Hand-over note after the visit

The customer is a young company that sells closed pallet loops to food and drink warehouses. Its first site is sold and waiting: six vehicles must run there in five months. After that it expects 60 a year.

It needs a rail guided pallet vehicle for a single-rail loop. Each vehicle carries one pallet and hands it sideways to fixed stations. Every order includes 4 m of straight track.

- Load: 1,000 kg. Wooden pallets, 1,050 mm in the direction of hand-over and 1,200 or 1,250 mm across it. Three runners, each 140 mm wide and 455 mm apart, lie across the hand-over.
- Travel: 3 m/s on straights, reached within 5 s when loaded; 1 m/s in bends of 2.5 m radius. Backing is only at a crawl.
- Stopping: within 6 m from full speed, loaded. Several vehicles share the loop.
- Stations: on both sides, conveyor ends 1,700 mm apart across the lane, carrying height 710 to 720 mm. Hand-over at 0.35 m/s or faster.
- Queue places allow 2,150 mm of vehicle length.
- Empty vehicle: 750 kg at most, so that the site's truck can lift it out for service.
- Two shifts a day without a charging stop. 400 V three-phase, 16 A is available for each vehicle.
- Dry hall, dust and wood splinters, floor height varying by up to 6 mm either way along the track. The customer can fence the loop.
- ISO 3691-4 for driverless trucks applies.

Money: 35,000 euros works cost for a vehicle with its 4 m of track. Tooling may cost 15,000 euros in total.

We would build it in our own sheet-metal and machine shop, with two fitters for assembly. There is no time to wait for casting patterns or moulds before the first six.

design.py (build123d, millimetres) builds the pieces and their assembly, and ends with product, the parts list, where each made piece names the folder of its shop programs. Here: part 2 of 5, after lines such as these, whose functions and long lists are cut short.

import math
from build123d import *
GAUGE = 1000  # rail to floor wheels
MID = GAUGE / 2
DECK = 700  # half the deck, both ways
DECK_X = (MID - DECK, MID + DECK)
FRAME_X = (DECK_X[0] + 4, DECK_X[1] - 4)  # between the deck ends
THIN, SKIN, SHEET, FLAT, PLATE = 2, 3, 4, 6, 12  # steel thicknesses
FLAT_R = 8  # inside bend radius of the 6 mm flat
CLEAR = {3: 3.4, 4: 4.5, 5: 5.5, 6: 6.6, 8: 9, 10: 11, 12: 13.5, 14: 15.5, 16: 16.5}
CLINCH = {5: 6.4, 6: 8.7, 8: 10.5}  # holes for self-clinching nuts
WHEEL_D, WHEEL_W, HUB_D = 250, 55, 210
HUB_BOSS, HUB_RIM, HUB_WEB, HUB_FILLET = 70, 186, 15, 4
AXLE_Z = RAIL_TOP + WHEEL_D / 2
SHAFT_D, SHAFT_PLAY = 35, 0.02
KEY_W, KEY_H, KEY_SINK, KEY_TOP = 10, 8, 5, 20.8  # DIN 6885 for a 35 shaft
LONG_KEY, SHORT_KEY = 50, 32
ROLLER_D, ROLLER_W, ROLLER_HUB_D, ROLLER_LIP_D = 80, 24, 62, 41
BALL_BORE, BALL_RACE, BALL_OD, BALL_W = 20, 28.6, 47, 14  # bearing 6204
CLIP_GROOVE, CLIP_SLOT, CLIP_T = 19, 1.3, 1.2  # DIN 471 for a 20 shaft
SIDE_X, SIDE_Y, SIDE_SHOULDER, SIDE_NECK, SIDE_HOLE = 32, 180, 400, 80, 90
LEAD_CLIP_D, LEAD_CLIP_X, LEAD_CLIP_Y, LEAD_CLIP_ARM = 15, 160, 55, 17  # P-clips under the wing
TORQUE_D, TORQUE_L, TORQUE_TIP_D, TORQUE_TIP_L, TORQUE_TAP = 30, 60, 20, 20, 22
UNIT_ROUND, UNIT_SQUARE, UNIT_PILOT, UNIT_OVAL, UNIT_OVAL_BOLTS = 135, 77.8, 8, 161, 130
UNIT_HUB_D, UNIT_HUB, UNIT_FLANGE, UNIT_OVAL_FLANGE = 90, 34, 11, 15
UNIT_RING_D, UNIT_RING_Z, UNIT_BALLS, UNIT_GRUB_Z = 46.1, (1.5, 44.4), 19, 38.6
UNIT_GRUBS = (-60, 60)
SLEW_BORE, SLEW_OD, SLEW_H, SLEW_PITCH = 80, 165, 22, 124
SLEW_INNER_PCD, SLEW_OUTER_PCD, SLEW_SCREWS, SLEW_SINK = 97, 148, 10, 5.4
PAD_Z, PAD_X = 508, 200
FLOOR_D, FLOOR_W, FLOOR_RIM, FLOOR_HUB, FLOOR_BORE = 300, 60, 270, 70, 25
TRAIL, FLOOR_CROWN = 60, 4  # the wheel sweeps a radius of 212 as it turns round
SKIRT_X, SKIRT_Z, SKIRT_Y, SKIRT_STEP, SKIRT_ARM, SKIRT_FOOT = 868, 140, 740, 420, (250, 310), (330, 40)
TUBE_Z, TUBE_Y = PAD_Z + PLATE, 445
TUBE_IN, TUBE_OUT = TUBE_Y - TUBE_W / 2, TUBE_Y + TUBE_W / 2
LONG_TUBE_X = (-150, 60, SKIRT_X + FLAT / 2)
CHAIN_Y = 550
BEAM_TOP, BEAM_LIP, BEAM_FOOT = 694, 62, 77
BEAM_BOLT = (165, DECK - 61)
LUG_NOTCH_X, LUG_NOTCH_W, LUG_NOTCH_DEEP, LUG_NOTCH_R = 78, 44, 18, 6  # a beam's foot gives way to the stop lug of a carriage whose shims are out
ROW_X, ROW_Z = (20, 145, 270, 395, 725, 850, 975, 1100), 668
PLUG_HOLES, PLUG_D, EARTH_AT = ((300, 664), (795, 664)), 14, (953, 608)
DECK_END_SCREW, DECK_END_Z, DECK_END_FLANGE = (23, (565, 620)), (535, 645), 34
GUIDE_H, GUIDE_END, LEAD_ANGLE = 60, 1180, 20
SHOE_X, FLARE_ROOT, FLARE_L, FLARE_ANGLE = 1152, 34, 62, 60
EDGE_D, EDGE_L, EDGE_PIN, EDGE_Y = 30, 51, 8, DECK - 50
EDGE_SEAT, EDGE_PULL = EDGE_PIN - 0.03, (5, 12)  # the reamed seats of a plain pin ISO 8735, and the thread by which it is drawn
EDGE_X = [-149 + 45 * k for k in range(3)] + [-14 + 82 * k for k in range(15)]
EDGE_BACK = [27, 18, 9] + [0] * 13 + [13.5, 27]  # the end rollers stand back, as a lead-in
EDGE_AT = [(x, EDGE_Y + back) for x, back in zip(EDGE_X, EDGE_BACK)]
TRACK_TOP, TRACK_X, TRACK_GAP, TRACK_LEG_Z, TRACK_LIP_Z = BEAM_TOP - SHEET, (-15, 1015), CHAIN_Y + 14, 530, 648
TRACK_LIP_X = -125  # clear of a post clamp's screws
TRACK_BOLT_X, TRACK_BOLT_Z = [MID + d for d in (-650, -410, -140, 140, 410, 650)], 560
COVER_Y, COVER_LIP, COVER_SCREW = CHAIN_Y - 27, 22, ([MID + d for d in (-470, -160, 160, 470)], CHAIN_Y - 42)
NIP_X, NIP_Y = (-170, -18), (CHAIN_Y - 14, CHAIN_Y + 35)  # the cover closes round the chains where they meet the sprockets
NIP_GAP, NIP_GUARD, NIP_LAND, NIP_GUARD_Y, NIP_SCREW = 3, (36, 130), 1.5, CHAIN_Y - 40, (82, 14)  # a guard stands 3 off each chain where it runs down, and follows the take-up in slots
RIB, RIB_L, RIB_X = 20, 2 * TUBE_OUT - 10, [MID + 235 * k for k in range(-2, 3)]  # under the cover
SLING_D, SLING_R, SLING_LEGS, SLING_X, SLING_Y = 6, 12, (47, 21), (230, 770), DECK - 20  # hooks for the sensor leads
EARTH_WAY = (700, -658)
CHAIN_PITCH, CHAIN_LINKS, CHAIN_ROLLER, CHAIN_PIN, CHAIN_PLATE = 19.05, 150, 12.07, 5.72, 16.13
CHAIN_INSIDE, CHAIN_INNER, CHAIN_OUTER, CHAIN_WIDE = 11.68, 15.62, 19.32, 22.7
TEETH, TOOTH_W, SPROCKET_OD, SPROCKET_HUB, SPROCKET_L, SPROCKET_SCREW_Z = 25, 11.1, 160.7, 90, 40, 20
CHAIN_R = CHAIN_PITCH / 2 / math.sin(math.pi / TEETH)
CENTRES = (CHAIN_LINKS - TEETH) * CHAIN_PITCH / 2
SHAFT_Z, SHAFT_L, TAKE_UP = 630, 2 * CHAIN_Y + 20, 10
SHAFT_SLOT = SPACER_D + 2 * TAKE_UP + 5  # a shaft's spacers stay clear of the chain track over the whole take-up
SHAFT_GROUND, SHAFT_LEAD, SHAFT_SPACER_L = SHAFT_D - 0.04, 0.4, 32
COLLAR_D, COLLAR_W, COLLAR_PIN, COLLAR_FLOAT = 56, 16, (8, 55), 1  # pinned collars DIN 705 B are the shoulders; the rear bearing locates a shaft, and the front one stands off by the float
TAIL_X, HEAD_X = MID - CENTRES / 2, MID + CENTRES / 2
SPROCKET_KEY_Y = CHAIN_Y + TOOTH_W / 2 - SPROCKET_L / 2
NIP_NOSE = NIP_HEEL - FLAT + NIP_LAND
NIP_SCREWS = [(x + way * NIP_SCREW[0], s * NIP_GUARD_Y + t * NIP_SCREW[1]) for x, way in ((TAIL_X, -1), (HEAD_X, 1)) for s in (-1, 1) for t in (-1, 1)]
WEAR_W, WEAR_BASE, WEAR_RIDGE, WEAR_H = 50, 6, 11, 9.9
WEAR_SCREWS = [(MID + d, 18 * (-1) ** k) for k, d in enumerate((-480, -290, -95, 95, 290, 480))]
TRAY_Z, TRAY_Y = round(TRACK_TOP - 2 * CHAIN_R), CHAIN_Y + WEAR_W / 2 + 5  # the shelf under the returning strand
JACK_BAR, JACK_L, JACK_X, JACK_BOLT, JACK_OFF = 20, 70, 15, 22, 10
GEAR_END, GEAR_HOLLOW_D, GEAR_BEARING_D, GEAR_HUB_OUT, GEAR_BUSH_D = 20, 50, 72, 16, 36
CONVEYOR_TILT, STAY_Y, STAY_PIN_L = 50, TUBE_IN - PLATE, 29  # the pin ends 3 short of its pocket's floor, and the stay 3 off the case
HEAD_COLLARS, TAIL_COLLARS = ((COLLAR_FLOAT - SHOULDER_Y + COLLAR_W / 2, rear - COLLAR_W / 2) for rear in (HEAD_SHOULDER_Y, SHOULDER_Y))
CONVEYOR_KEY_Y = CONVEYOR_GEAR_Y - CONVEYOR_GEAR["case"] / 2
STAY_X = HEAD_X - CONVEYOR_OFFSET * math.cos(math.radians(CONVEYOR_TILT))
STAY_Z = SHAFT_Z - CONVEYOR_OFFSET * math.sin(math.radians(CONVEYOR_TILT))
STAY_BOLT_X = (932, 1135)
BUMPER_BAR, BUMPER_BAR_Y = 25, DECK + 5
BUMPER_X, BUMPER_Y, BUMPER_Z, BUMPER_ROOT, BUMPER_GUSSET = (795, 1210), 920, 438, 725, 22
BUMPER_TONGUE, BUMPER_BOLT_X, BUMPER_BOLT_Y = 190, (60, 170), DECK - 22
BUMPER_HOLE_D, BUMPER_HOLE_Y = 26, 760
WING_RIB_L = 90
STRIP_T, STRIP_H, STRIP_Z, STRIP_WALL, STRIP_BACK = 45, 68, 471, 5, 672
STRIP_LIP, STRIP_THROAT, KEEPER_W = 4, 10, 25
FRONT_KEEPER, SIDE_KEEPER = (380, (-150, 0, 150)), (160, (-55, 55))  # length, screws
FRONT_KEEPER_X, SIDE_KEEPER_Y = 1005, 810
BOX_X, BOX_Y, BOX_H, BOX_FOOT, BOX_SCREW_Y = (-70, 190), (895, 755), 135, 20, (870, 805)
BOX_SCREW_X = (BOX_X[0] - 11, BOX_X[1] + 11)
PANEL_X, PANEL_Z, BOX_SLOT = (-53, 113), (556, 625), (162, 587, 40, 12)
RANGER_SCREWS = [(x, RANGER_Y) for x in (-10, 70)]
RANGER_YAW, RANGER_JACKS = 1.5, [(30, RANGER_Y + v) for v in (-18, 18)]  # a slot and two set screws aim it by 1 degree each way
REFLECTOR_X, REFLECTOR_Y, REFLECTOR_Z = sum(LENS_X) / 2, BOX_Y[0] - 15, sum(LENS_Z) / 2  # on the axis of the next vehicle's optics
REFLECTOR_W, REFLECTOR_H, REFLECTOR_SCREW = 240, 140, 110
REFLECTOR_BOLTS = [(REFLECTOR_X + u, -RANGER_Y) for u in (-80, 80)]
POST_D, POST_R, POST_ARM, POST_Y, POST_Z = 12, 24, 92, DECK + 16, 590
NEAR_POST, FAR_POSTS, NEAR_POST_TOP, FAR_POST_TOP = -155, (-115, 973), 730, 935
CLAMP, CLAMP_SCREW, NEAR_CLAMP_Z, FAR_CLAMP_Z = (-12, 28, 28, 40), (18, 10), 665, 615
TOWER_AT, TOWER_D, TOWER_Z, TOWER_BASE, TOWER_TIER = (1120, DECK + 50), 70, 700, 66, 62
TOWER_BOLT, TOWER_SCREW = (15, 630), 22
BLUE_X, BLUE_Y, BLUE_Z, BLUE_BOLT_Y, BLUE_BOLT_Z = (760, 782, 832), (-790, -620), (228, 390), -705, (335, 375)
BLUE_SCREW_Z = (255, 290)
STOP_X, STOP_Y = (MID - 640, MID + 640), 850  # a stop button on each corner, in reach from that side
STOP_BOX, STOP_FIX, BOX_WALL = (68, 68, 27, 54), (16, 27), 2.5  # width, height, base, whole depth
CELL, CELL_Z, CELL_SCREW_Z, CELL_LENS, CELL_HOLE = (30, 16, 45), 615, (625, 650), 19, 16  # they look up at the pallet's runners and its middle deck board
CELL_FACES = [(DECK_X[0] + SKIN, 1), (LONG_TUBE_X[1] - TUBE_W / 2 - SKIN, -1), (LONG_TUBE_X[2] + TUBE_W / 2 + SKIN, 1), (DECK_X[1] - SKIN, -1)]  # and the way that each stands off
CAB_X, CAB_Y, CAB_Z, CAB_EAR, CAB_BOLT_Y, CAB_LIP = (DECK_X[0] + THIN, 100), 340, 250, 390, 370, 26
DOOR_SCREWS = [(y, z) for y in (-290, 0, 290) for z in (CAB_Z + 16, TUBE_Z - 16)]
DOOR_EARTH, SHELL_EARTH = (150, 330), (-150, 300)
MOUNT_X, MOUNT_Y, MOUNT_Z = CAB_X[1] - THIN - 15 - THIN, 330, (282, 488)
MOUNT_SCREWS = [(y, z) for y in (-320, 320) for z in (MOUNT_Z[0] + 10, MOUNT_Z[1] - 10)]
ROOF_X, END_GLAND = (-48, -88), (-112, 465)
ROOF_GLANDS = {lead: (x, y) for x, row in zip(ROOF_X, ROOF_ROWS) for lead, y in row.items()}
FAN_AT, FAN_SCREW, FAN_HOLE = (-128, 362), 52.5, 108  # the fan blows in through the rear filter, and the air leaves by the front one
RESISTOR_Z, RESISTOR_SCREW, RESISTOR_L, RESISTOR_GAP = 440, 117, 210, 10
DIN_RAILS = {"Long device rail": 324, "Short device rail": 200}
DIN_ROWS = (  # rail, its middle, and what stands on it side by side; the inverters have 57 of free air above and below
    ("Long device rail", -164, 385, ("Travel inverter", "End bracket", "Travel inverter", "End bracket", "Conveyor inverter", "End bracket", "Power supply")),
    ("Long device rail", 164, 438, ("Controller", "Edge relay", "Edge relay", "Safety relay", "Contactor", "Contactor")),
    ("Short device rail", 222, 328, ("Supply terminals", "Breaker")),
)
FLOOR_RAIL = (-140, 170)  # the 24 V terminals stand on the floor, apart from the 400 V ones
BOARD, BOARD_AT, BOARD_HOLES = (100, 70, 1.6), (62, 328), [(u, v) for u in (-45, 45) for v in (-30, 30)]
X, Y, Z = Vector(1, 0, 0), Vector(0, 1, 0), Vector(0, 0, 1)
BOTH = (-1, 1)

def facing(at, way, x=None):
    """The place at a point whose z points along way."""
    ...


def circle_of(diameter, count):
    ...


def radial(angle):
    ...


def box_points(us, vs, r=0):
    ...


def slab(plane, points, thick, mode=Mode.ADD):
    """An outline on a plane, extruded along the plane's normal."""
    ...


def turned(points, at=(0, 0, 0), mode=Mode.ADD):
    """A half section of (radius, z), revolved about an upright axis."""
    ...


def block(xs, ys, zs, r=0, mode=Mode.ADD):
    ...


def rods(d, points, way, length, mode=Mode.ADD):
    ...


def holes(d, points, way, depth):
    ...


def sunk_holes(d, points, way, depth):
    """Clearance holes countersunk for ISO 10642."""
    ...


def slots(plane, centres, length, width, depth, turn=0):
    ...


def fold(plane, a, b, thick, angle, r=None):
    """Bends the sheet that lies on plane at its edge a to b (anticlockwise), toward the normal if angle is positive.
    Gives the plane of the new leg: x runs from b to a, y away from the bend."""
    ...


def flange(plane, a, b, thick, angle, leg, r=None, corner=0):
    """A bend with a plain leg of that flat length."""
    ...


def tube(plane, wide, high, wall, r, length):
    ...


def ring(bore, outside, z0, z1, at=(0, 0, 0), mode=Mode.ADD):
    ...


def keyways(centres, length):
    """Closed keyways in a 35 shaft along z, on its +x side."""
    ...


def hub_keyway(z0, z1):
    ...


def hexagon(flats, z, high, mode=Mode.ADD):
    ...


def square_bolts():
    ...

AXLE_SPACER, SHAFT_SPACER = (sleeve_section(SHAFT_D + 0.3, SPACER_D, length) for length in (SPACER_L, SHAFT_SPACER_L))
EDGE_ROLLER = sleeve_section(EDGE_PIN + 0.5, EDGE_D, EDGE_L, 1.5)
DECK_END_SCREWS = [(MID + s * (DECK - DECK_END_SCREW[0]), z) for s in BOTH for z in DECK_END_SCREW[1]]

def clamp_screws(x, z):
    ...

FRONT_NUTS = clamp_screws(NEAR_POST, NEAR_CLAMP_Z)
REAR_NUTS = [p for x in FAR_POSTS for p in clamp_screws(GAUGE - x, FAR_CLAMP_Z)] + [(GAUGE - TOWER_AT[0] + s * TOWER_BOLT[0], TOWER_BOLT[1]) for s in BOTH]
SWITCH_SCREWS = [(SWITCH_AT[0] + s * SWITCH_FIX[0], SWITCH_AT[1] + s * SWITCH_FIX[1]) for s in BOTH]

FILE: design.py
def side_beam(nuts, notch_x):
    web, low, high = Plane.XZ.offset(DECK - SHEET), TUBE_Z + 2 * SHEET, BEAM_TOP - 2 * SHEET
    slab(web, box_points(FRAME_X, (low, high)), SHEET)
    flange(web, (FRAME_X[1], high), (FRAME_X[0], high), SHEET, -90, BEAM_LIP - 2 * SHEET)
    flange(web, (FRAME_X[0], low), (FRAME_X[1], low), SHEET, -90, BEAM_FOOT - 2 * SHEET)
    edge = BEAM_FOOT - DECK
    block((notch_x - LUG_NOTCH_W / 2, notch_x + LUG_NOTCH_W / 2), (edge - LUG_NOTCH_DEEP, edge + LUG_NOTCH_DEEP), (TUBE_Z, TUBE_Z + SHEET), LUG_NOTCH_R, Mode.SUBTRACT)
    holes(CLEAR[8], [(x, -DECK, ROW_Z) for x in ROW_X], Y, SHEET)
    holes(CLEAR[6], [(x, -DECK, z) for x, z in DECK_END_SCREWS], Y, SHEET)
    holes(CLINCH[6], [(x, -DECK, z) for x, z in nuts], Y, SHEET)
    holes(CLINCH[8], [(x + s * BEAM_BOLT[0], -BEAM_BOLT[1], TUBE_Z) for x in (0, GAUGE) for s in BOTH], Z, SHEET)
    holes(SLING_D + 0.2, [(x, -SLING_Y, TUBE_Z) for x in SLING_X], Z, SHEET)


def make_front_beam():
    with BuildPart() as beam:
        side_beam(FRONT_NUTS, LUG_NOTCH_X)
        holes(BUMPER_HOLE_D, [(*EARTH_WAY, TUBE_Z)], Z, SHEET)
        holes(PLUG_D, [(x, -DECK, z) for x, z in PLUG_HOLES], Y, SHEET)
        holes(CLEAR[8], [(EARTH_AT[0], -DECK, EARTH_AT[1])], Y, SHEET)
    return beam.part


def make_rear_beam():
    with BuildPart() as beam:
        side_beam(REAR_NUTS, GAUGE - LUG_NOTCH_X)
        holes(4, [(GAUGE - x, -DECK, z) for x, z in SWITCH_SCREWS], Y, SHEET)
    return beam.part


def lead_in(beyond):
    """Where the guide's edge lies, so far beyond an end roller."""
    return BEAM_LIP - DECK - EDGE_BACK[0] - beyond * math.tan(math.radians(LEAD_ANGLE))


def make_pallet_guide():
    """A channel of upright rollers, whose flanges taper with them at both ends; turned over for the rear."""
    web, half, root = Plane.XZ.offset(DECK - SHEET), GUIDE_H / 2 - 2 * SHEET, 2 * SHEET - DECK
    straight = [x for x, y in EDGE_AT if y == EDGE_Y]
    edge = [(GUIDE_END, lead_in(GUIDE_END - EDGE_X[-1])), (EDGE_X[-1], lead_in(0)), (straight[-1], BEAM_LIP - DECK), (straight[0], BEAM_LIP - DECK), (EDGE_X[0], lead_in(0)), (DECK_X[0], lead_in(EDGE_X[0] - DECK_X[0]))]
    with BuildPart() as guide:
        slab(web, box_points((DECK_X[0], GUIDE_END), (-half, half)), SHEET)
        fold(web, (GUIDE_END, half), (DECK_X[0], half), SHEET, -90)
        fold(web, (DECK_X[0], -half), (GUIDE_END, -half), SHEET, -90)
        for z in (-GUIDE_H / 2, GUIDE_H / 2 - SHEET):
            slab(Plane.XY.offset(z), [(DECK_X[0], root), (GUIDE_END, root), *edge], SHEET)
        holes(EDGE_SEAT, [(x, -y, -GUIDE_H / 2) for x, y in EDGE_AT], Z, GUIDE_H)
    return guide.part


def make_guide_shoe():
    """The guide's flared end: it lies between the flanges, flush with their taper, and so leads to the rollers."""
    ramp, half = Plane(origin=(SHOE_X, lead_in(SHOE_X - EDGE_X[-1]), 0), x_dir=radial(-LEAD_ANGLE), z_dir=radial(-90 - LEAD_ANGLE)), GUIDE_H / 2 - SHEET - 0.1
    with BuildPart() as shoe:
        slab(ramp, box_points((0, FLARE_ROOT), (-half, half)), SHEET)
        flange(ramp, (FLARE_ROOT, -half), (FLARE_ROOT, half), SHEET, FLARE_ANGLE - LEAD_ANGLE, FLARE_L, corner=6)
    return shoe.part


def make_edge_roller():
    with BuildPart() as roller:
        turned(EDGE_ROLLER)
    return roller.part


def make_chain_track():
    """A lopsided channel: its top carries the chain, its long leg the shafts."""
    top, bend = Plane.XY.offset(TRACK_TOP - SHEET), 2 * SHEET
    outer, inner, start = bend + SHEET - DECK, -TUBE_OUT - bend, TRACK_TOP - bend
    with BuildPart() as track:
        slab(top, [(FRAME_X[0], outer + 4), (TRACK_LIP_X, outer + 4), (TRACK_LIP_X, outer), (FRAME_X[1], outer), (FRAME_X[1], -TRACK_GAP), (TRACK_X[1], -TRACK_GAP, 5), (TRACK_X[1], inner), (TRACK_X[0], inner),
                   (TRACK_X[0], -TRACK_GAP, 5), (FRAME_X[0], -TRACK_GAP)], SHEET)
        flange(top, (TRACK_LIP_X, outer), (FRAME_X[1], outer), SHEET, -90, start - TRACK_LIP_Z)
        fold(top, (TRACK_X[1], inner), (TRACK_X[0], inner), SHEET, -90)
        leg, r = Plane.XZ.offset(TUBE_OUT), SHAFT_SLOT / 2
        half = [(FRAME_X[1], TRACK_LEG_Z, 5), (FRAME_X[1], start - 6, 5), (HEAD_X + r, start - 6, 3), (HEAD_X + r, SHAFT_Z - r, 20), (HEAD_X - r, SHAFT_Z - r, 20), (HEAD_X - r, start - 6, 3), (TRACK_X[1], start - 6), (TRACK_X[1], start)]
        slab(leg, half + [(GAUGE - p[0], *p[1:]) for p in half[::-1]], SHEET)
        slots(leg, [(x + s * UNIT_OVAL_BOLTS / 2, SHAFT_Z) for x in (TAIL_X, HEAD_X) for s in BOTH], CLEAR[14] + 2 * TAKE_UP, CLEAR[14], SHEET)  # UCFL207
        holes(CLEAR[8], [(x, -TUBE_OUT, TRACK_BOLT_Z) for x in TRACK_BOLT_X] + [(x, -TUBE_OUT, SHAFT_Z + s * JACK_BOLT) for x in (JACK_X, GAUGE - JACK_X) for s in BOTH], -Y, SHEET)
        holes(CLINCH[8], [(x, SHEET - DECK, ROW_Z) for x in ROW_X], Y, SHEET)
        holes(4, [(x, v - CHAIN_Y, TRACK_TOP) for x, v in WEAR_SCREWS], -Z, SHEET)
        holes(CLINCH[6], [(x, -COVER_SCREW[1], TRACK_TOP) for x in COVER_SCREW[0]], -Z, SHEET)
    return track.part


WEAR_SECTION = [(-WEAR_W / 2, 0), (WEAR_W / 2, 0), (WEAR_W / 2, WEAR_BASE), (WEAR_RIDGE / 2, WEAR_BASE), (WEAR_RIDGE / 2, WEAR_H), (-WEAR_RIDGE / 2, WEAR_H), (-WEAR_RIDGE / 2, WEAR_BASE), (-WEAR_W / 2, WEAR_BASE)]


def make_wear_strip():
    """The chain's rollers run on its ridge, and ride up its bevelled ends."""
    with BuildPart() as strip:
        slab(Plane.YZ.offset(TRACK_X[0]), WEAR_SECTION, TRACK_X[1] - TRACK_X[0])
        for x, s in zip(TRACK_X, BOTH):
            split(bisect_by=Plane(origin=(x, 0, 0), z_dir=(s, 0, 1)), keep=Keep.BOTTOM)
        sunk_holes(4, [(x, v, WEAR_BASE) for x, v in WEAR_SCREWS], -Z, WEAR_BASE)
    return strip.part


def make_return_tray():
    """An angle on the track's middle bolts; a second wear strip on it carries the returning strand"""
    shelf, leg = Plane.XY.offset(TRAY_Z - SKIN), -TUBE_OUT - SHEET
    root = leg - 2 * SKIN
    with BuildPart() as tray:
        slab(shelf, [(TRACK_X[0], -TRAY_Y, 5), (TRACK_X[1], -TRAY_Y, 5), (TRACK_X[1], root), (TRACK_X[0], root)], SKIN)
        flange(shelf, (TRACK_X[1], root), (TRACK_X[0], root), SKIN, 90, TRACK_BOLT_Z + 12 - TRAY_Z - SKIN, corner=4)
        holes(CLEAR[8], [(x, leg, TRACK_BOLT_Z) for x in TRACK_BOLT_X[1:-1]], -Y, SKIN)
        holes(4, [(x, v - CHAIN_Y, TRAY_Z) for x, v in WEAR_SCREWS], -Z, SKIN)
    return tray.part


def make_jack_block():
    with BuildPart() as jack:
        block((-JACK_BAR / 2, JACK_BAR / 2), (0, JACK_BAR), (-JACK_L / 2, JACK_L / 2))
        holes(10, [(-JACK_BAR / 2, JACK_OFF, 0)], X, JACK_BAR)
        holes(8, [(0, 0, s * JACK_BOLT) for s in BOTH], Y, JACK_BAR)
    return jack.part


def conveyor_shaft_section():
    r, end = SHAFT_GROUND / 2, SHAFT_L / 2
    return [(0, -end), (r - SHAFT_LEAD, -end), (r, SHAFT_LEAD - end), (r, end - SHAFT_LEAD), (r - SHAFT_LEAD, end), (0, end)]


def conveyor_shaft(collars):
    turned(conveyor_shaft_section())
    keyways([s * SPROCKET_KEY_Y for s in BOTH], SHORT_KEY)
    holes(COLLAR_PIN[0], [(SHAFT_D / 2, 0, z) for z in collars], -X, SHAFT_D)


def make_head_shaft():
    with BuildPart() as shaft:
        conveyor_shaft(HEAD_COLLARS)
        keyways([CONVEYOR_KEY_Y], LONG_KEY)
    return shaft.part


def make_tail_shaft():
    with BuildPart() as shaft:
        conveyor_shaft(TAIL_COLLARS)
    return shaft.part


def make_shaft_spacer():
    """Sets a sprocket, or the gearmotor, off from its bearing."""
    with BuildPart() as spacer:
        turned(SHAFT_SPACER)
    return spacer.part


def make_torque_stay():
    """Lies on the rear cross tube; its pin stands in the rubber bush of the conveyor's gearbox."""
    left, right, top = STAY_BOLT_X[0] - 17, STAY_BOLT_X[1] + 17, TRACK_BOLT_Z + 20
    with BuildPart() as stay:
        slab(Plane.XZ.offset(-TUBE_IN), [(left, top, 5), (left, STAY_Z, 5), (STAY_X - 30, STAY_Z - 26, 20), (STAY_X + 30, STAY_Z - 26, 20), (right, STAY_Z, 5), (right, top, 5)], PLATE)
        holes(CLEAR[8], [(x, STAY_Y, TRACK_BOLT_Z) for x in STAY_BOLT_X], Y, PLATE)
        holes(TORQUE_TIP_D + 0.4, [(STAY_X, STAY_Y, STAY_Z)], Y, PLATE)
    return stay.part


STAY_PIN = [(0, 0), (TORQUE_TIP_D / 2, 0), (TORQUE_TIP_D / 2, STAY_PIN_L - 1), (TORQUE_TIP_D / 2 - 1, STAY_PIN_L), (0, STAY_PIN_L)]


def make_stay_pin():
    with BuildPart() as pin:
        turned(STAY_PIN)
    return pin.part


def make_deck_end():
    web, root, (low, high) = Plane.YZ.offset(DECK_X[1] - SKIN), DECK - SHEET - 2 * SKIN, DECK_END_Z
    half = [(DECK, TUBE_Z, 2), (DECK, low - SKIN), (root - SKIN, low - SKIN), (root - SKIN, low), (root, low), (root, high), (root - SKIN, high), (root - SKIN, high + SKIN), (DECK, high + SKIN), (DECK, TRACK_TOP - 2, 2)]
    with BuildPart() as end:
        slab(web, half + [(-p[0], *p[1:]) for p in half[::-1]], SKIN)
        flange(web, (root, low), (root, high), SKIN, -90, DECK_END_FLANGE, corner=4)
        flange(web, (-root, high), (-root, low), SKIN, -90, DECK_END_FLANGE, corner=4)
        for s in BOTH:
            holes(CLINCH[6], [(x, s * (DECK - SHEET), z) for x, z in DECK_END_SCREWS if x > MID], Y * -s, SKIN)
        holes(CLEAR[3], [(DECK_X[1], 0, z) for z in CELL_SCREW_Z], -X, SKIN)
    return end.part


def make_deck_cover():
    top, xs, wide = Plane.XY.offset(TRACK_TOP), (DECK_X[0] + 1, DECK_X[1] - 1), NIP_Y[1]
    corner = [(xs[0], -wide, 0), (NIP_X[0], -wide, 4), (NIP_X[0], -NIP_Y[0], 4), (NIP_X[1], -NIP_Y[0], 3), (NIP_X[1], -COVER_Y, 2)]
    side = corner + [(GAUGE - x, y, r) for x, y, r in corner[::-1]]
    with BuildPart() as cover:
        slab(top, side + [(x, -y, r) for x, y, r in side[::-1]], THIN)
        flange(top, (xs[1], -wide), (xs[1], wide), THIN, -90, COVER_LIP, corner=3)
        flange(top, (xs[0], wide), (xs[0], -wide), THIN, -90, COVER_LIP, corner=3)
        holes(CLEAR[6], [(x, s * COVER_SCREW[1], TRACK_TOP) for x in COVER_SCREW[0] for s in BOTH], Z, THIN)
        holes(CELL_HOLE, [(x + s * CELL_LENS, 0, TRACK_TOP) for x, s in CELL_FACES], Z, THIN)
        holes(CLINCH[6], [(x, y, TRACK_TOP) for x, y in NIP_SCREWS], Z, THIN)
    return cover.part


def make_nip_guard(bevel=True):
    """Lies on the cover, with x from the shaft toward the deck's end; its edge is undercut along the chain."""
    back, half = NIP_NOSE + NIP_GUARD[0], NIP_GUARD[1] / 2
    with BuildPart() as plate:
        slab(Plane.XY, [(NIP_NOSE, -half), (back, -half, 5), (back, half, 5), (NIP_NOSE, half)], FLAT)
        slots(Plane.XY, [(NIP_SCREW[0] - TAKE_UP / 2, s * NIP_SCREW[1]) for s in BOTH], CLEAR[6] + TAKE_UP, CLEAR[6], FLAT)
        if bevel:
            chamfer(plate.edges().filter_by(Axis.Y).group_by(Axis.X)[0].sort_by(Axis.Z)[0], FLAT - NIP_LAND)
    return plate.part


def make_cover_rib():
    with BuildPart() as rib:
        tube(Plane.XZ.offset(-RIB_L / 2), RIB, RIB, THIN, 2 * THIN, RIB_L)
    return rib.part


# Bumpers


def make_bumper_bar():
    with BuildPart() as bar:
        tube(Plane(origin=(DECK_X[0], -BUMPER_BAR_Y - BUMPER_BAR / 2, PAD_Z + BUMPER_BAR / 2), x_dir=Y, z_dir=X), BUMPER_BAR, BUMPER_BAR, THIN, 2 * THIN, 2 * DECK)
    return bar.part


def make_wing_rib():
    with BuildPart() as rib:
        tube(Plane.XZ, BUMPER_BAR, BUMPER_BAR, THIN, 2 * THIN, WING_RIB_L)
    return rib.part


def bumper_wing():
    """The front right wing, with a tongue that reaches under the swivel pad."""
    top, bend = Plane.XY.offset(PAD_Z - SHEET), 2 * SHEET
    root, nose, corner, back = (BUMPER_ROOT, -BUMPER_BAR_Y), (BUMPER_X[0] + bend, bend - BUMPER_Y), (BUMPER_X[1] - bend, bend - BUMPER_Y), (BUMPER_X[1] - bend, -BUMPER_BAR_Y)
    leg, tab = PAD_Z - bend - BUMPER_Z, 16 - BUMPER_BOLT_Y
    tongue = [(GAUGE + s * BUMPER_TONGUE, y, 4) for s, y in ((1, -BUMPER_BAR_Y), (1, tab), (-1, tab), (-1, -BUMPER_BAR_Y))]
    with BuildPart() as wing:
        slab(top, [root, nose, corner, back, *tongue], SHEET)
        flange(top, nose, corner, SHEET, -90, leg)
        flange(top, corner, back, SHEET, -90, leg)
        slab(fold(top, root, nose, SHEET, -90), [(0, 0), (math.dist(root, nose), 0), (math.dist(root, nose), BUMPER_GUSSET), (0, leg)], SHEET)
        holes(CLEAR[8], [(GAUGE + s * u, -BUMPER_BOLT_Y, PAD_Z) for s in BOTH for u in BUMPER_BOLT_X], -Z, SHEET)
        holes(BUMPER_HOLE_D, [(GAUGE, -BUMPER_HOLE_Y, PAD_Z)], -Z, SHEET)
        holes(CLEAR[6], [(FRONT_KEEPER_X + u, -BUMPER_Y, STRIP_Z) for u in FRONT_KEEPER[1]], Y, SHEET)
        holes(CLEAR[6], [(BUMPER_X[1], u - SIDE_KEEPER_Y, STRIP_Z) for u in SIDE_KEEPER[1]], -X, SHEET)
    return wing.part


def make_right_wing():
    with BuildPart() as wing:
        add(bumper_wing())
        holes(4, stop_screws(STOP_X[1]), -Z, SHEET)
    return wing.part


def make_sensor_wing():
    with BuildPart() as wing:
        mirror(bumper_wing(), about=Plane.YZ.offset(MID))
        holes(CLINCH[6], [(x, -y, PAD_Z) for x in BOX_SCREW_X for y in BOX_SCREW_Y], -Z, SHEET)
        holes(CLEAR[6], [(*RANGER_SCREWS[1], PAD_Z)], -Z, SHEET)
        slots(Plane.XY.offset(PAD_Z - SHEET), RANGER_SCREWS[:1], CLEAR[6] + 2 * RANGER_YAW, CLEAR[6], SHEET, 90)
        holes(6, [(x, y, PAD_Z) for x, y in RANGER_JACKS], -Z, SHEET)
        holes(4, stop_screws(STOP_X[0]), -Z, SHEET)
    return wing.part


def stop_screws(x):
    """Of the stop button at x; the rear wings too are drawn as front ones."""
    return [(x + s * STOP_FIX[0], s * STOP_FIX[1] - STOP_Y, PAD_Z) for s in BOTH]


def make_left_wing():
    with BuildPart() as wing:
        mirror(bumper_wing(), about=Plane.YZ.offset(MID))
        holes(4, stop_screws(STOP_X[0]), -Z, SHEET)
    return wing.part


def make_reflector_wing():
    """The rear wing over the rail, drawn as the front right one."""
    with BuildPart() as wing:
        add(bumper_wing())
        holes(CLINCH[6], [(GAUGE - x, -y, PAD_Z) for x, y in REFLECTOR_BOLTS], -Z, SHEET)
        holes(4, stop_screws(STOP_X[1]), -Z, SHEET)
    return wing.part


def strip_section():
    """Outward from the wing's flange, and up: a T-slot for the keeper, and a chamber for the contact strip."""
    half, neck, slot, floor = STRIP_H / 2, STRIP_THROAT / 2, KEEPER_W / 2 + 0.5, STRIP_LIP + FLAT
    side = [(floor + 4, neck), (floor + 0.5, neck), (floor + 0.5, slot), (STRIP_LIP, slot), (STRIP_LIP, neck), (0, neck), (0, half, 2), (STRIP_T, half, 5)]
    chambers = [box_points((floor + 4 + STRIP_WALL, STRIP_T - STRIP_WALL), (STRIP_WALL - half, half - STRIP_WALL), 3)]
    chambers += [box_points((STRIP_WALL, floor + 4), sorted((s * (slot + STRIP_WALL), s * (half - STRIP_WALL))), 2) for s in BOTH]
    return side + [(p[0], -p[1], *p[2:]) for p in side[::-1]], chambers


FRONT_STRIP_L, SIDE_STRIP_L = BUMPER_X[1] - BUMPER_X[0] - FLAT, BUMPER_Y - STRIP_BACK
STRIP_LEAD = 24


def bumper_strip(length):
    """Along z to the corner at 0, where it is mitred."""
    section, chambers = strip_section()
    with BuildPart() as strip:
        slab(Plane.XY.offset(-length), section, length + STRIP_T)
        for chamber in chambers:
            slab(Plane.XY.offset(-length), chamber, length + STRIP_T, Mode.SUBTRACT)
        split(bisect_by=Plane(origin=(0, 0, 0), z_dir=(-1, 0, 1)), keep=Keep.BOTTOM)
    return strip.part


def make_front_strip():
    return bumper_strip(FRONT_STRIP_L)


def make_side_strip():
    return bumper_strip(SIDE_STRIP_L)


def make_strip_cap():
    """Its hole passes the contact strip's lead, or vents the chamber."""
    with BuildPart() as cap:
        slab(Plane.XY, [(0, -STRIP_H / 2, 2), (STRIP_T, -STRIP_H / 2, 5), (STRIP_T, STRIP_H / 2, 5), (0, STRIP_H / 2, 2)], FLAT)
        holes(4.5, [(STRIP_LEAD, 0, 0)], Z, FLAT)
    return cap.part


def strip_keeper(length, screws):
    with BuildPart() as keeper:
        block((0, FLAT), (-KEEPER_W / 2, KEEPER_W / 2), (-length / 2, length / 2))
        holes(6, [(0, 0, z) for z in screws], X, FLAT)
    return keeper.part


def make_front_keeper():
    return strip_keeper(*FRONT_KEEPER)


def make_side_keeper():
    return strip_keeper(*SIDE_KEEPER)


def make_sensor_box():
    top, bend = Plane.XY.offset(PAD_Z + BOX_H - THIN), 2 * THIN
    xs, ys, leg = (BOX_X[0] + bend, BOX_X[1] - bend), (bend - BOX_Y[0], -BOX_Y[1]), BOX_H - 2 * bend
    with BuildPart() as box:
        slab(top, box_points(xs, ys), THIN)
        face = fold(top, (xs[0], ys[0]), (xs[1], ys[0]), THIN, -90)
        wide = xs[1] - xs[0]
        slab(face, [(0, 0), (wide, 0), (wide, 3), (wide + bend, 3), (wide + bend, leg + bend), (-bend, leg + bend), (-bend, 3), (0, 3)], THIN)
        deep = ys[1] - ys[0]
        for a, b in (((xs[1], ys[0]), (xs[1], ys[1])), ((xs[0], ys[1]), (xs[0], ys[0]))):
            flange(flange(top, a, b, THIN, -90, leg), (deep, leg), (0, leg), THIN, 90, BOX_FOOT - THIN, corner=3)
        front = Plane.XZ.offset(BOX_Y[0] - THIN)
        slab(front, box_points((PANEL_X[0] - RANGER_YAW, PANEL_X[1] + RANGER_YAW), (PANEL_Z[0] - RANGER_YAW, PANEL_Z[1] + RANGER_YAW), 5), THIN, Mode.SUBTRACT)
        slots(front, [BOX_SLOT[:2]], *BOX_SLOT[2:], THIN, 90)
        holes(CLEAR[6], [(x, -y, PAD_Z) for x in BOX_SCREW_X for y in BOX_SCREW_Y], Z, THIN)
    return box.part


def make_reflector_bracket():
    """Carries the target for the distance sensor of the next vehicle"""
    foot, xs, root = Plane.XY.offset(PAD_Z), (REFLECTOR_X - REFLECTOR_W / 2, REFLECTOR_X + REFLECTOR_W / 2), REFLECTOR_Y - 2 * SKIN
    with BuildPart() as bracket:
        slab(foot, [(xs[0], root - 45, 5), (xs[1], root - 45, 5), (xs[1], root), (xs[0], root)], SKIN)
        flange(foot, (xs[1], root), (xs[0], root), SKIN, 90, REFLECTOR_Z + REFLECTOR_H / 2 - PAD_Z - 2 * SKIN, corner=5)
        holes(CLEAR[6], [(x, y, PAD_Z) for x, y in REFLECTOR_BOLTS], Z, SKIN)
        holes(CLEAR[4], [(REFLECTOR_X + s * REFLECTOR_SCREW, REFLECTOR_Y, REFLECTOR_Z) for s in BOTH], -Y, SKIN)
    return bracket.part


# Sensor mounts


def post(top):
    high = top - POST_Z
    with BuildPart() as rod:
        with BuildLine() as path:
            FilletPolyline((0, 0, 0), (0, 0, high), (-POST_ARM, 0, high), radius=POST_R)
        with BuildSketch():
            Circle(POST_D / 2)
        sweep(path=path.line)
    return rod.part


def make_short_post():
    return post(NEAR_POST_TOP)


def make_tall_post():
    return post(FAR_POST_TOP)

def make_post_clamp():
    """About the post's axis; the beam lies at +y."""
    back = POST_Y - DECK
    with BuildPart() as clamp:
        block(CLAMP[:2], (back - CLAMP[2], back), (-CLAMP[3] / 2, CLAMP[3] / 2))
        holes(POST_D + 0.2, [(0, 0, -CLAMP[3] / 2)], Z, CLAMP[3])
        holes(CLEAR[6], [(u, back, v) for u, v in clamp_screws(0, 0)], -Y, CLAMP[2])
        holes(5, [(0, 0, 0)], -Y, CLAMP[2])
    return clamp.part


def make_tower_bracket():
    shelf, (x, y), half, root = Plane.XY.offset(TOWER_Z - FLAT), TOWER_AT, TOWER_D / 2, DECK + FLAT + FLAT_R
    with BuildPart() as bracket:
        slab(shelf, [(x - half, root), (x + half, root), (x + half, y + half, 15), (x - half, y + half, 15)], FLAT)
        flange(shelf, (x - half, root), (x + half, root), FLAT, -90, 80, FLAT_R, 5)
        holes(CLEAR[6], [(x + s * TOWER_BOLT[0], DECK, TOWER_BOLT[1]) for s in BOTH], Y, FLAT)
        holes(CLEAR[4], [(x + s * TOWER_SCREW, y, TOWER_Z) for s in BOTH], -Z, FLAT)
        holes(16, [(x, y, TOWER_Z)], -Z, FLAT)
    return bracket.part


def make_optics_bracket():
    """A joggled strap between the skirt and the blue sensor."""
    root, ys = Plane.YZ.offset(SKIRT_X - SKIN), (BLUE_BOLT_Y - 35, BLUE_BOLT_Y + 35)
    low, run = BLUE_BOLT_Z[0] - 20, SKIRT_X - BLUE_X[2] - 4 * SKIN
    with BuildPart() as bracket:
        slab(root, [(ys[0], low), (ys[1], low), (ys[1], BLUE_BOLT_Z[1] + 20, 5), (ys[0], BLUE_BOLT_Z[1] + 20, 5)], SKIN)
        step = flange(root, (ys[0], low), (ys[1], low), SKIN, -90, run)
        flange(step, (ys[1] - ys[0], run), (0, run), SKIN, 90, 68, corner=5)
        slots(root, [(BLUE_BOLT_Y, z) for z in BLUE_BOLT_Z], 30, CLEAR[6], SKIN)
        holes(CLEAR[6], [(BLUE_X[2], BLUE_BOLT_Y, z) for z in BLUE_SCREW_Z], X, SKIN)
    return bracket.part


# Cabinet


def rail_screws(length):
    return [k * (length - 24) / 6 for k in (-3, -1, 1, 3)]


DIN_SCREWS = [(y + u, z) for rail, y, z, _ in DIN_ROWS for u in rail_screws(DIN_RAILS[rail])]
FLOOR_SCREWS = [(FLOOR_RAIL[0], FLOOR_RAIL[1] + u) for u in rail_screws(DIN_RAILS["Short device rail"])[::3]]


def make_cabinet_shell():
    floor, xs, half = Plane.XY.offset(CAB_Z), (CAB_X[0] + 2 * THIN, CAB_X[1] - 2 * THIN), CAB_Y - THIN
    with BuildPart() as shell:
        slab(floor, box_points(xs, (-half, half)), THIN)
        flange(floor, (xs[0], half), (xs[0], -half), THIN, 90, CAB_LIP)
        flange(floor, (xs[1], -half), (xs[1], half), THIN, 90, TUBE_Z - CAB_Z - 4 * THIN)
        holes(CLEAR[4], [(x, y, CAB_Z) for x, y in FLOOR_SCREWS], Z, THIN)
        holes(CLINCH[5], [(CAB_X[0], y, z) for y, z in DOOR_SCREWS[::2]], X, THIN)
        holes(CLEAR[6], [(CAB_X[1], y, z) for y, z in MOUNT_SCREWS], -X, THIN)
        holes(CLINCH[5], [(CAB_X[1], s * RESISTOR_SCREW, RESISTOR_Z) for s in BOTH], -X, THIN)
        holes(CLEAR[8], [(*SHELL_EARTH, CAB_Z)], Z, THIN)
    return shell.part


def make_cabinet_roof():
    top, xs = Plane.XY.offset(TUBE_Z - THIN), (CAB_X[0] + 2 * THIN, CAB_X[1] - THIN)
    with BuildPart() as roof:
        slab(top, box_points(xs, (-CAB_EAR, CAB_EAR)), THIN)
        flange(top, (xs[0], CAB_EAR), (xs[0], -CAB_EAR), THIN, -90, CAB_LIP, corner=3)
        flange(top, (xs[1], -CAB_EAR), (xs[1], CAB_EAR), THIN, -90, 12, corner=3)
        holes(CLINCH[5], [(CAB_X[0], y, z) for y, z in DOOR_SCREWS[1::2]], X, THIN)
        holes(CLEAR[8], [(x, s * CAB_BOLT_Y, TUBE_Z) for x in LONG_TUBE_X[:2] for s in BOTH], -Z, THIN)
        holes(20.2, [(x, y, TUBE_Z) for x, y in ROOF_GLANDS.values()], -Z, THIN)  # glands M20
    return roof.part


FAN_SCREWS = [(FAN_AT[0] + u * FAN_SCREW, FAN_AT[1] + v * FAN_SCREW) for u in BOTH for v in BOTH]


def make_cabinet_end():
    wall, left, top = Plane.XZ.offset(-THIN / 2), CAB_X[0] + THIN, TUBE_Z - THIN
    with BuildPart() as end:
        slab(wall, [(left, CAB_Z, 2), (CAB_X[1], CAB_Z, 2), (CAB_X[1], top, 3), (left, top, 3)], THIN)
        holes(FAN_HOLE, [(FAN_AT[0], THIN / 2, FAN_AT[1])], -Y, THIN)
        holes(CLEAR[4], [(x, THIN / 2, z) for x, z in FAN_SCREWS], -Y, THIN)
        holes(20.2, [(END_GLAND[0], THIN / 2, END_GLAND[1])], -Y, THIN)
    return end.part


def make_cabinet_door():
    face = CAB_X[0] - THIN
    with BuildPart() as door:
        slab(Plane.YZ.offset(face), box_points((-CAB_Y, CAB_Y), (CAB_Z, TUBE_Z - THIN), 4), THIN)
        holes(CLEAR[5], [(face, y, z) for y, z in DOOR_SCREWS], X, THIN)
        holes(CLEAR[8], [(face, *DOOR_EARTH)], X, THIN)
    return door.part


def make_mounting_plate():
    with BuildPart() as plate:
        slab(Plane.YZ.offset(MOUNT_X), box_points((-MOUNT_Y, MOUNT_Y), MOUNT_Z, 4), THIN)
        holes(CLEAR[6], [(MOUNT_X, y, z) for y, z in MOUNT_SCREWS], X, THIN)
        holes(CLEAR[4], [(MOUNT_X, y, z) for y, z in DIN_SCREWS], X, THIN)
        holes(CLEAR[3], [(MOUNT_X, BOARD_AT[0] + u, BOARD_AT[1] + v) for u, v in BOARD_HOLES], X, THIN)
    return plate.part


def make_brake_board():
    """Switches the three brake coils"""
    with BuildPart() as board:
        block((-BOARD[0] / 2, BOARD[0] / 2), (-BOARD[1] / 2, BOARD[1] / 2), (0, BOARD[2]))
        holes(3.2, [(u, v, 0) for u, v in BOARD_HOLES], Z, BOARD[2])
    return board.part


# Standard parts

FLATS = {4: 7, 6: 10, 8: 13, 10: 16, 12: 18, 14: 21, 16: 24, 20: 30}
HEX_HEAD = {6: 4, 8: 5.3, 10: 6.4, 12: 7.5, 14: 8.8}
NUT_H = {4: 3.2, 6: 5, 8: 6.8, 10: 8.4, 12: 10.8, 14: 12.8, 16: 14.8, 20: 18}
CAP_HEAD = {3: 5.5, 4: 7, 5: 8.5, 6: 10, 8: 13, 12: 18}
BUTTON_HEAD = {4: 7.6, 5: 9.5, 6: 10.5, 8: 14}
CLINCH_BODY = {5: (8.7, 2, 0.9), 6: (11, 4, 0.9), 8: (12.7, 5.5, 2.2)}  # across, high, and the shank in the sheet
LUG_L, LUG_D, RAIL_LUG_D = 24, 7, 8
SOCKET = {3: 2.5, 4: 2.5, 5: 3, 6: 4, 8: 5, 12: 10}


def shank(d, length):
    return [(0, -length), (d / 2 - 0.5, -length), (d / 2, 0.5 - length), (d / 2, 0)]


def hex_body(flats, high, z=0):
    hexagon(flats, z, high)
    turned([(flats / 2 - 0.2, z + high), (flats, z + high), (flats, z + high - 0.3 * flats)], mode=Mode.SUBTRACT)


def make_bolt(d, length):
    with BuildPart() as bolt:
        hex_body(FLATS[d], HEX_HEAD[d])
        turned(shank(d, length) + [(0, 0)])
    return bolt.part


def make_cap_screw(d, length):
    with BuildPart() as screw:
        turned(shank(d, length) + [(CAP_HEAD[d] / 2, 0), (CAP_HEAD[d] / 2, 0.9 * d), (CAP_HEAD[d] / 2 - 0.1 * d, d), (0, d)])
        hexagon(SOCKET[d], 0.45 * d, d, Mode.SUBTRACT)
    return screw.part


def make_button_screw(d, length):
    with BuildPart() as screw:
        turned(shank(d, length) + [(BUTTON_HEAD[d] / 2, 0), (BUTTON_HEAD[d] / 2, 0.55 * d, 0.45 * d), (0, 0.55 * d)])
        hexagon(SOCKET[d], 0.15 * d, d, Mode.SUBTRACT)
    return screw.part


def make_sunk_screw(d, length):
    with BuildPart() as screw:
        turned(shank(d, length)[:3] + [(d / 2, -0.62 * d), (1.12 * d, 0), (0, 0)])
        hexagon(SOCKET[d], -0.4 * d, d, Mode.SUBTRACT)
    return screw.part


def make_set_screw(d, length):
    with BuildPart() as screw:
        turned(shank(d, length) + [(0, 0)])
        hexagon(d / 2, -0.4 * d, d, Mode.SUBTRACT)
    return screw.part


def make_nut(d, collar=0):
    with BuildPart() as nut:
        hex_body(FLATS[d], NUT_H[d])
        if collar:
            turned([(0, NUT_H[d]), (0.47 * FLATS[d], NUT_H[d]), (0.4 * FLATS[d], NUT_H[d] + collar), (0, NUT_H[d] + collar)])
        holes(d, [(0, 0, 0)], Z, NUT_H[d] + collar)
    return nut.part


def make_ring(bore, outside, z0, z1):
    with BuildPart() as part:
        ring(bore, outside, z0, z1)
    return part.part


def make_grooved_pin(d, top):
    r = d / 2
    with BuildPart() as pin:
        turned([(0, 0), (r - 0.8, 0), (r, 0.8), (r, top / 2), (r + 0.04, top / 2), (r + 0.04, top - 0.5), (r - 0.5, top), (0, top)])
    return pin.part


def make_roller_pin():
    r = EDGE_PIN / 2
    with BuildPart() as pin:
        turned([(0, 0), (r - 0.3, 0), (r, 1), (r, GUIDE_H - 0.5), (r - 0.3, GUIDE_H), (0, GUIDE_H)])
        holes(EDGE_PULL[0], [(0, 0, GUIDE_H)], -Z, EDGE_PULL[1])
    return pin.part


def make_shaft_collar():
    r, half = COLLAR_D / 2, COLLAR_W / 2
    with BuildPart() as collar:
        turned([(r - 1, -half), (r, 1 - half), (r, half - 1), (r - 1, half), *shaft_bore(-half, half)])
        holes(COLLAR_PIN[0], [(r, 0, 0)], -X, COLLAR_D)
    return collar.part


def make_lead_clip():
    """The cables run along y; the screw stands at the origin."""
    r = LEAD_CLIP_D / 2
    with BuildPart() as clip:
        block((-7.5, LEAD_CLIP_ARM), (-7.5, 7.5), (0, 2))
        rods(2 * r + 5.6, [(LEAD_CLIP_ARM, -8.7, r + 2.8)], Y, 17.4)
        holes(2 * r, [(LEAD_CLIP_ARM, -8.7, r + 2.8)], Y, 17.4)
        holes(6.4, [(0, 0, 0)], Z, 2)
    return clip.part


def make_key(length):
    with BuildPart() as key:
        with BuildSketch():
            SlotOverall(length, KEY_W)
        extrude(amount=KEY_H)
        chamfer(key.faces().sort_by(Axis.Z)[0].edges() + key.faces().sort_by(Axis.Z)[-1].edges(), 0.5)
    return key.part


def make_circlip():
    with BuildPart() as clip:
        with BuildSketch():
            with Locations((0, 0.5)):
                Circle(CLIP_GROOVE / 2 + 2.1)
            with Locations((0, -CLIP_GROOVE / 2 - 1)):
                RectangleRounded(11.6, 5.6, 1)
            Circle(CLIP_GROOVE / 2, mode=Mode.SUBTRACT)
            Rectangle(3.6, CLIP_GROOVE, align=(Align.CENTER, Align.MAX), mode=Mode.SUBTRACT)
            with Locations((-3.8, -11), (3.8, -11)):
                Circle(1, mode=Mode.SUBTRACT)
        extrude(amount=CLIP_T)
    return clip.part


def make_clinch_nut(d):
    (body, high, deep), collar = CLINCH_BODY[d], CLINCH[d] / 2
    with BuildPart() as nut:
        turned([(d / 2, -deep), (collar, -deep), (collar, 0), (body / 2, 0), (body / 2, high), (d / 2, high)])
    return nut.part


def make_earth_lug(barrel):
    with BuildPart() as lug:
        obround(Plane.XY, 7, 3, LUG_L - 10, 1)
        rods(barrel, [(LUG_L - 10, 0, barrel / 2)], X, 10)
        holes(8.4, [(0, 0, 0)], Z, 1)
    return lug.part


def make_tube_plug():
    half = BUMPER_BAR / 2
    with BuildPart() as plug:
        block((-half, half), (-half, half), (0, 3), 2 * THIN)
        tube(Plane.XY.offset(-12), BUMPER_BAR - 2 * THIN + 0.06, BUMPER_BAR - 2 * THIN + 0.06, 1.5, THIN, 12)
    return plug.part


def make_grommet():
    bore, groove = BUMPER_HOLE_D / 2 - 4, BUMPER_HOLE_D / 2
    with BuildPart() as grommet:
        turned([(bore, -4), (groove - 0.5, -4), (groove + 0.8, -1), (groove + 0.8, 0), (groove, 0), (groove, SHEET), (groove + 2.5, SHEET), (groove + 2.5, SHEET + 2.5, 1), (bore, SHEET + 2.5)])
    return grommet.part


def make_standoff(d, flats, length):
    with BuildPart() as standoff:
        hexagon(flats, 0, length)
        holes(d, [(0, 0, 0)], Z, length)
    return standoff.part


def gland(at, way):
    """The outside of an M20 gland."""
    with BuildPart(mode=Mode.PRIVATE) as body:
        hexagon(25, 0, 17)
        turned([(0, 17), (12, 17), (12, 27, 5), (0, 27)])
        holes(13, [(0, 0, 0)], Z, 27)
    add(facing(at, way) * body.part)


def make_gland():
    with BuildPart() as body:
        gland((0, 0, 0), Z)
        ring(13, 20, -9, 0)
    return body.part


def make_panel_nut(bore, flats):
    with BuildPart() as nut:
        hexagon(flats, 0, 6)
        holes(bore, [(0, 0, 0)], Z, 6)
    return nut.part


# Bearings and wheels


def ball_row(r, z, gap):
    return [(r + gap, z - 6 - gap), (r + 6 + 2 * gap, z), (r + gap, z + 6 + gap)]


def shaft_bore(low, high):
    """The inner side of a section that slides on a 35 shaft, from the top down, with a lead-in at each end."""
    return [(SHAFT_D / 2 + 0.5, high), (SHAFT_D / 2, high - 0.5), (SHAFT_D / 2, low + 0.5), (SHAFT_D / 2 + 0.5, low)]


def bearing_housing(flange_h):
    turned([(0, flange_h), (UNIT_HUB_D / 2 - 1, flange_h), (UNIT_HUB_D / 2 - 4, UNIT_HUB, 2), (0, UNIT_HUB)])
    r = UNIT_RING_D / 2
    turned([(0, 0), (36, 0), (36, 9), (r + 0.05, 9), *ball_row(r, UNIT_BALLS, 0.05), (r + 0.05, 29), (33, 29), (33, UNIT_HUB), (0, UNIT_HUB)], mode=Mode.SUBTRACT)
    rods(6, [(0, UNIT_HUB_D / 2 - 5, 26)], Y, 12)  # grease nipple


def make_round_housing():
    pilot, top = SIDE_HOLE / 2 - 0.02, UNIT_PILOT + UNIT_FLANGE
    with BuildPart() as housing:
        turned([(0, 0), (pilot - 1, 0), (pilot, 1), (pilot, UNIT_PILOT), (UNIT_ROUND / 2, UNIT_PILOT), (UNIT_ROUND / 2, top, 2), (0, top)])
        bearing_housing(top)
        holes(14, [(u, v - AXLE_Z, 0) for u, v in square_bolts()], Z, top)
    return housing.part


def obround(plane, r0, r1, apart, thick, mode=Mode.ADD):
    """Two circles on the plane's x axis and the tangents between them."""
    sin = (r0 - r1) / apart
    cos = math.sqrt(1 - sin * sin)
    with BuildSketch(plane, mode=Mode.PRIVATE) as shape:
        Circle(r0)
        with Locations((apart, 0)):
            Circle(r1)
        Polygon((r0 * sin, -r0 * cos), (apart + r1 * sin, -r1 * cos), (apart + r1 * sin, r1 * cos), (r0 * sin, r0 * cos), align=None)
    extrude(shape.sketch, amount=thick, dir=plane.z_dir, mode=mode)


def make_oval_housing():
    with BuildPart() as housing:
        for way in (X, -X):
            obround(Plane(origin=(0, 0, 0), x_dir=way, z_dir=Z), UNIT_HUB_D / 2, (UNIT_OVAL - UNIT_OVAL_BOLTS) / 2, UNIT_OVAL_BOLTS / 2, UNIT_OVAL_FLANGE)
        bearing_housing(UNIT_OVAL_FLANGE)
        holes(16, [(s * UNIT_OVAL_BOLTS / 2, 0, 0) for s in BOTH], Z, UNIT_OVAL_FLANGE)
    return housing.part


def make_insert_ring():
    r, (low, high) = UNIT_RING_D / 2, UNIT_RING_Z
    with BuildPart() as inner:
        turned([(r, low), *ball_row(r, UNIT_BALLS, 0), (r, high), *shaft_bore(low, high)])
        for angle in UNIT_GRUBS:
            holes(8, [(0, 0, UNIT_GRUB_Z)], radial(angle), UNIT_RING_D)
    return inner.part


def make_slewing_outer_ring():
    r = SLEW_PITCH / 2
    with BuildPart() as outer:
        turned([(r + 0.05, 0), (SLEW_OD / 2 - 1, 0), (SLEW_OD / 2, 1), (SLEW_OD / 2, SLEW_H - 1), (SLEW_OD / 2 - 1, SLEW_H), (r + 0.05, SLEW_H), *ball_row(r, SLEW_H / 2, 0.05)[::-1]])
        with Locations((0, 0, SLEW_H)):
            with PolarLocations(SLEW_OUTER_PCD / 2, SLEW_SCREWS):
                CounterBoreHole(CLEAR[5] / 2, 4.75, SLEW_SINK)
    return outer.part


def make_slewing_inner_ring():
    r = SLEW_PITCH / 2
    with BuildPart() as inner:
        turned([(SLEW_BORE / 2, 1), (SLEW_BORE / 2 + 1, 0), (r, 0), *ball_row(r, SLEW_H / 2, 0), (r, SLEW_H), (SLEW_BORE / 2 + 1, SLEW_H), (SLEW_BORE / 2, SLEW_H - 1)])
        holes(5, [(u, v, 0) for u, v in circle_of(SLEW_INNER_PCD, SLEW_SCREWS)], Z, SLEW_H)
    return inner.part


def make_drive_hub():
    half = WHEEL_W / 2
    with BuildPart() as hub:
        turned([(HUB_D / 2, -half), (HUB_D / 2, half), *shaft_bore(-half, half)])
        for s in BOTH:
            turned([(HUB_BOSS / 2, s * HUB_WEB / 2, HUB_FILLET), (HUB_RIM / 2, s * HUB_WEB / 2, HUB_FILLET), (HUB_RIM / 2, s * WHEEL_W), (HUB_BOSS / 2, s * WHEEL_W)], mode=Mode.SUBTRACT)
        hub_keyway(-WHEEL_W, WHEEL_W)
    return hub.part


def make_roller_hub():
    """The lip rests on the bearing's outer ring, whose seat is N7."""
    seat, rim, half = BALL_OD / 2 - 0.01, ROLLER_HUB_D / 2, ROLLER_W / 2
    with BuildPart() as hub:
        turned([(seat, 1 - half), (seat + 1, -half), (rim, -half), (rim, half), (ROLLER_LIP_D / 2, half), (ROLLER_LIP_D / 2, BALL_W / 2), (seat, BALL_W / 2)])
    return hub.part


def make_tyre(bore, outside, wide, edge):
    """Polyurethane, cast on its hub."""
    with BuildPart() as tyre:
        turned([(bore / 2, -wide / 2), (outside / 2 - edge, -wide / 2), (outside / 2, edge - wide / 2), (outside / 2, wide / 2 - edge), (outside / 2 - edge, wide / 2), (bore / 2, wide / 2)])
    return tyre.part


FLOOR_SEAT, FLOOR_BALL_W, FLOOR_WALL = 52, 15, 8  # two bearings 6205


def make_floor_wheel_centre():
    rim, half, hub, seat = FLOOR_RIM / 2, FLOOR_W / 2, FLOOR_HUB / 2 - 0.5, FLOOR_SEAT / 2 + 0.03
    side = [(seat - 3, hub - FLOOR_BALL_W - 0.05), (seat, hub - FLOOR_BALL_W - 0.05), (seat, hub), (seat + 7, hub), (seat + 7, FLOOR_WALL / 2, 4), (rim - FLOOR_WALL, FLOOR_WALL / 2, 4), (rim - FLOOR_WALL, half), (rim, half)]
    with BuildPart() as centre:
        turned(side + [(p[0], -p[1], *p[2:]) for p in side[::-1]])
        with PolarLocations((rim + seat) / 2, 6):
            Box(rim - seat - 10, 6, 0.7 * FLOOR_W)
    return centre.part


def make_floor_wheel_tread():
    """Crowned, so that it swivels easily under load."""
    edge, half = FLOOR_D / 2 - FLOOR_CROWN, FLOOR_W / 2
    with BuildPart() as tread:
        with BuildSketch(Plane.XZ):
            with BuildLine():
                Polyline((edge, -half), (FLOOR_RIM / 2, -half), (FLOOR_RIM / 2, half), (edge, half))
                ThreePointArc((edge, half), (FLOOR_D / 2, 0), (edge, -half))
            make_face()
        revolve(axis=Axis.Z)
    return tread.part


def make_floor_wheel_bearings():
    sleeve, hub = FLOOR_BORE / 2 + 3, FLOOR_HUB / 2
    side = [(sleeve, hub - 0.5 - FLOOR_BALL_W), (FLOOR_SEAT / 2, hub - 0.5 - FLOOR_BALL_W), (FLOOR_SEAT / 2, hub - 1), (sleeve, hub - 1), (sleeve, hub), (FLOOR_BORE / 2, hub)]
    with BuildPart() as bearings:
        turned(side + [(r, -z) for r, z in side[::-1]])
    return bearings.part


# Chain drive


def make_sprocket():
    """A tooth gap and the keyway point along +x, the hub along +z."""
    seat, flank, spread = 0.505 * CHAIN_ROLLER, 0.12 * CHAIN_ROLLER * (TEETH + 2), math.radians(70 - 45 / TEETH)
    end = (CHAIN_R - seat * math.cos(spread), seat * math.sin(spread))
    centre = (CHAIN_R - (seat + flank) * math.cos(spread), (seat + flank) * math.sin(spread))
    on, tip = ((centre[0] + flank * math.cos(a - spread), centre[1] + flank * math.sin(a - spread)) for a in (0.11, 0.22))
    root, half = SPROCKET_OD / 2 - CHAIN_PITCH / 2, TOOTH_W / 2
    with BuildPart() as sprocket:
        turned([(root, -half), (SPROCKET_OD / 2, 2.5 - half), (SPROCKET_OD / 2, half - 2.5), (root, half), (SPROCKET_HUB / 2, half), (SPROCKET_HUB / 2, SPROCKET_L - half), *shaft_bore(-half, SPROCKET_L - half)])
        with BuildSketch(mode=Mode.PRIVATE) as gap:
            with BuildLine():
                ThreePointArc(end, (CHAIN_R - seat, 0), (end[0], -end[1]))
                ThreePointArc((end[0], -end[1]), (on[0], -on[1]), (tip[0], -tip[1]))
                Line((tip[0], -tip[1]), tip)
                ThreePointArc(tip, on, end)
            make_face()
        with BuildSketch(Plane.XY.offset(-half)):
            with PolarLocations(0, TEETH):
                add(gap.sketch)
        extrude(amount=TOOTH_W, mode=Mode.SUBTRACT)
        hub_keyway(-half, SPROCKET_L)
        holes(8, [(0, 0, SPROCKET_SCREW_Z)], X, SPROCKET_HUB)
    return sprocket.part


def chain_pins():
    """Clockwise from the top of the tail sprocket."""
    run, pins = (CHAIN_LINKS - TEETH) / 2, []
    for k in range(CHAIN_LINKS // 2):
        pins.append(Vector(k * CHAIN_PITCH, CHAIN_R) if k < run else Vector(CENTRES, 0) + Vector(0, CHAIN_R).rotate(Axis.Z, (run - k) * 360 / TEETH))
    return pins + [Vector(CENTRES, 0) - p for p in pins]


def chain_link(inside, outside, pin, pin_length):
    with BuildPart() as link:
        for z in (-outside / 2, inside / 2):
            with BuildSketch(Plane.XY.offset(z)):
                SlotCenterToCenter(CHAIN_PITCH, CHAIN_PLATE)
            extrude(amount=(outside - inside) / 2)
        rods(pin, [(s * CHAIN_PITCH / 2, 0, -pin_length / 2) for s in BOTH], Z, pin_length)
        if pin == CHAIN_ROLLER:
            holes(CHAIN_PIN + 0.1, [(s * CHAIN_PITCH / 2, 0, -outside / 2) for s in BOTH], Z, outside)
    return link.part.solid()


def make_chain():
    links = chain_link(CHAIN_INSIDE, CHAIN_INNER, CHAIN_ROLLER, CHAIN_INSIDE), chain_link(CHAIN_INNER + 0.1, CHAIN_OUTER, CHAIN_PIN, CHAIN_WIDE)
    pins = chain_pins()
    spots = [Location((p + q) / 2, (0, 0, math.degrees(math.atan2(q.Y - p.Y, q.X - p.X)))) for p, q in zip(pins, pins[1:] + pins[:1])]
    return Part(Compound([links[k % 2].moved(spot) for k, spot in enumerate(spots)]).wrapped)


# Gearmotors: the hollow shaft lies on z, the motor's axis on +x


def gear_axes(g):
    """Layshaft and motor, from the hollow shaft."""
    return sum(g["gears"][1]) / 2, sum(map(sum, g["gears"])) / 2


def motor_stations(g):
    """Where the frame starts and ends, and where the cowl ends."""
    start = g["case"] + g["neck"][0]
    return start, start + g["frame"][0], start + g["frame"][0] + g["cowl"][0]


def gear_bearing_seats(g):
    """Axis, bore, outside and extent of each ball bearing."""
    (lay, motor), (start, end, _), near, far = gear_axes(g), motor_stations(g), (GEAR_END - 14, GEAR_END), (g["case"] - GEAR_END, g["case"] - GEAR_END + 14)
    return [(0, GEAR_HOLLOW_D, GEAR_BEARING_D, zs) for zs in (near, far)] + [(lay, *g["lay"], zs) for zs in (near, far)] + [(motor, g["shaft"], 2 * g["shaft"], zs) for zs in ((start - 14, start), (end - 14, end))]


def make_gear_case(g):
    motor, length = gear_axes(g)[1], g["case"]
    outside, joint, room = (box_points((-r, motor + r), (-r, r), r - g["corner"]) for r in (g["case_r"], g["case_r"] + g["rib"], g["case_r"] - g["wall"]))
    with BuildPart() as case:
        slab(Plane.XY, outside, length)
        chamfer(case.edges().group_by(Axis.Z)[0] + case.edges().group_by(Axis.Z)[-1], 3)
        slab(Plane.XY.offset(length / 2 - 8), joint, 16)  # where its halves meet
        if g["eye"]:  # lifting eye, and the plugs for oil and air
            nose = motor + g["case_r"]
            ring(g["eye"] - 20, g["eye"], length / 2 - 5, length / 2 + 5, (nose + g["eye"] / 2 - 4, 0, 0))
            for z in (25, length - 25):
                slab(Plane.YZ.offset(nose), [(u, z + v) for u, v in circle_of(20, 6)], 7)
        slab(Plane.XY.offset(GEAR_END), room, length - 2 * GEAR_END, Mode.SUBTRACT)
        holes(GEAR_HOLLOW_D + 0.1, [(0, 0, 0)], Z, length)  # through the two lip seals
        for x, _, seat, zs in gear_bearing_seats(g)[:4]:
            holes(seat, [(x, 0, zs[0])], Z, zs[1] - zs[0])
        holes(GEAR_BUSH_D, [(motor, 0, 0)], Z, GEAR_END - 2)
        holes(g["shaft"] + 2, [(motor, 0, length - GEAR_END)], Z, GEAR_END)
    return case.part
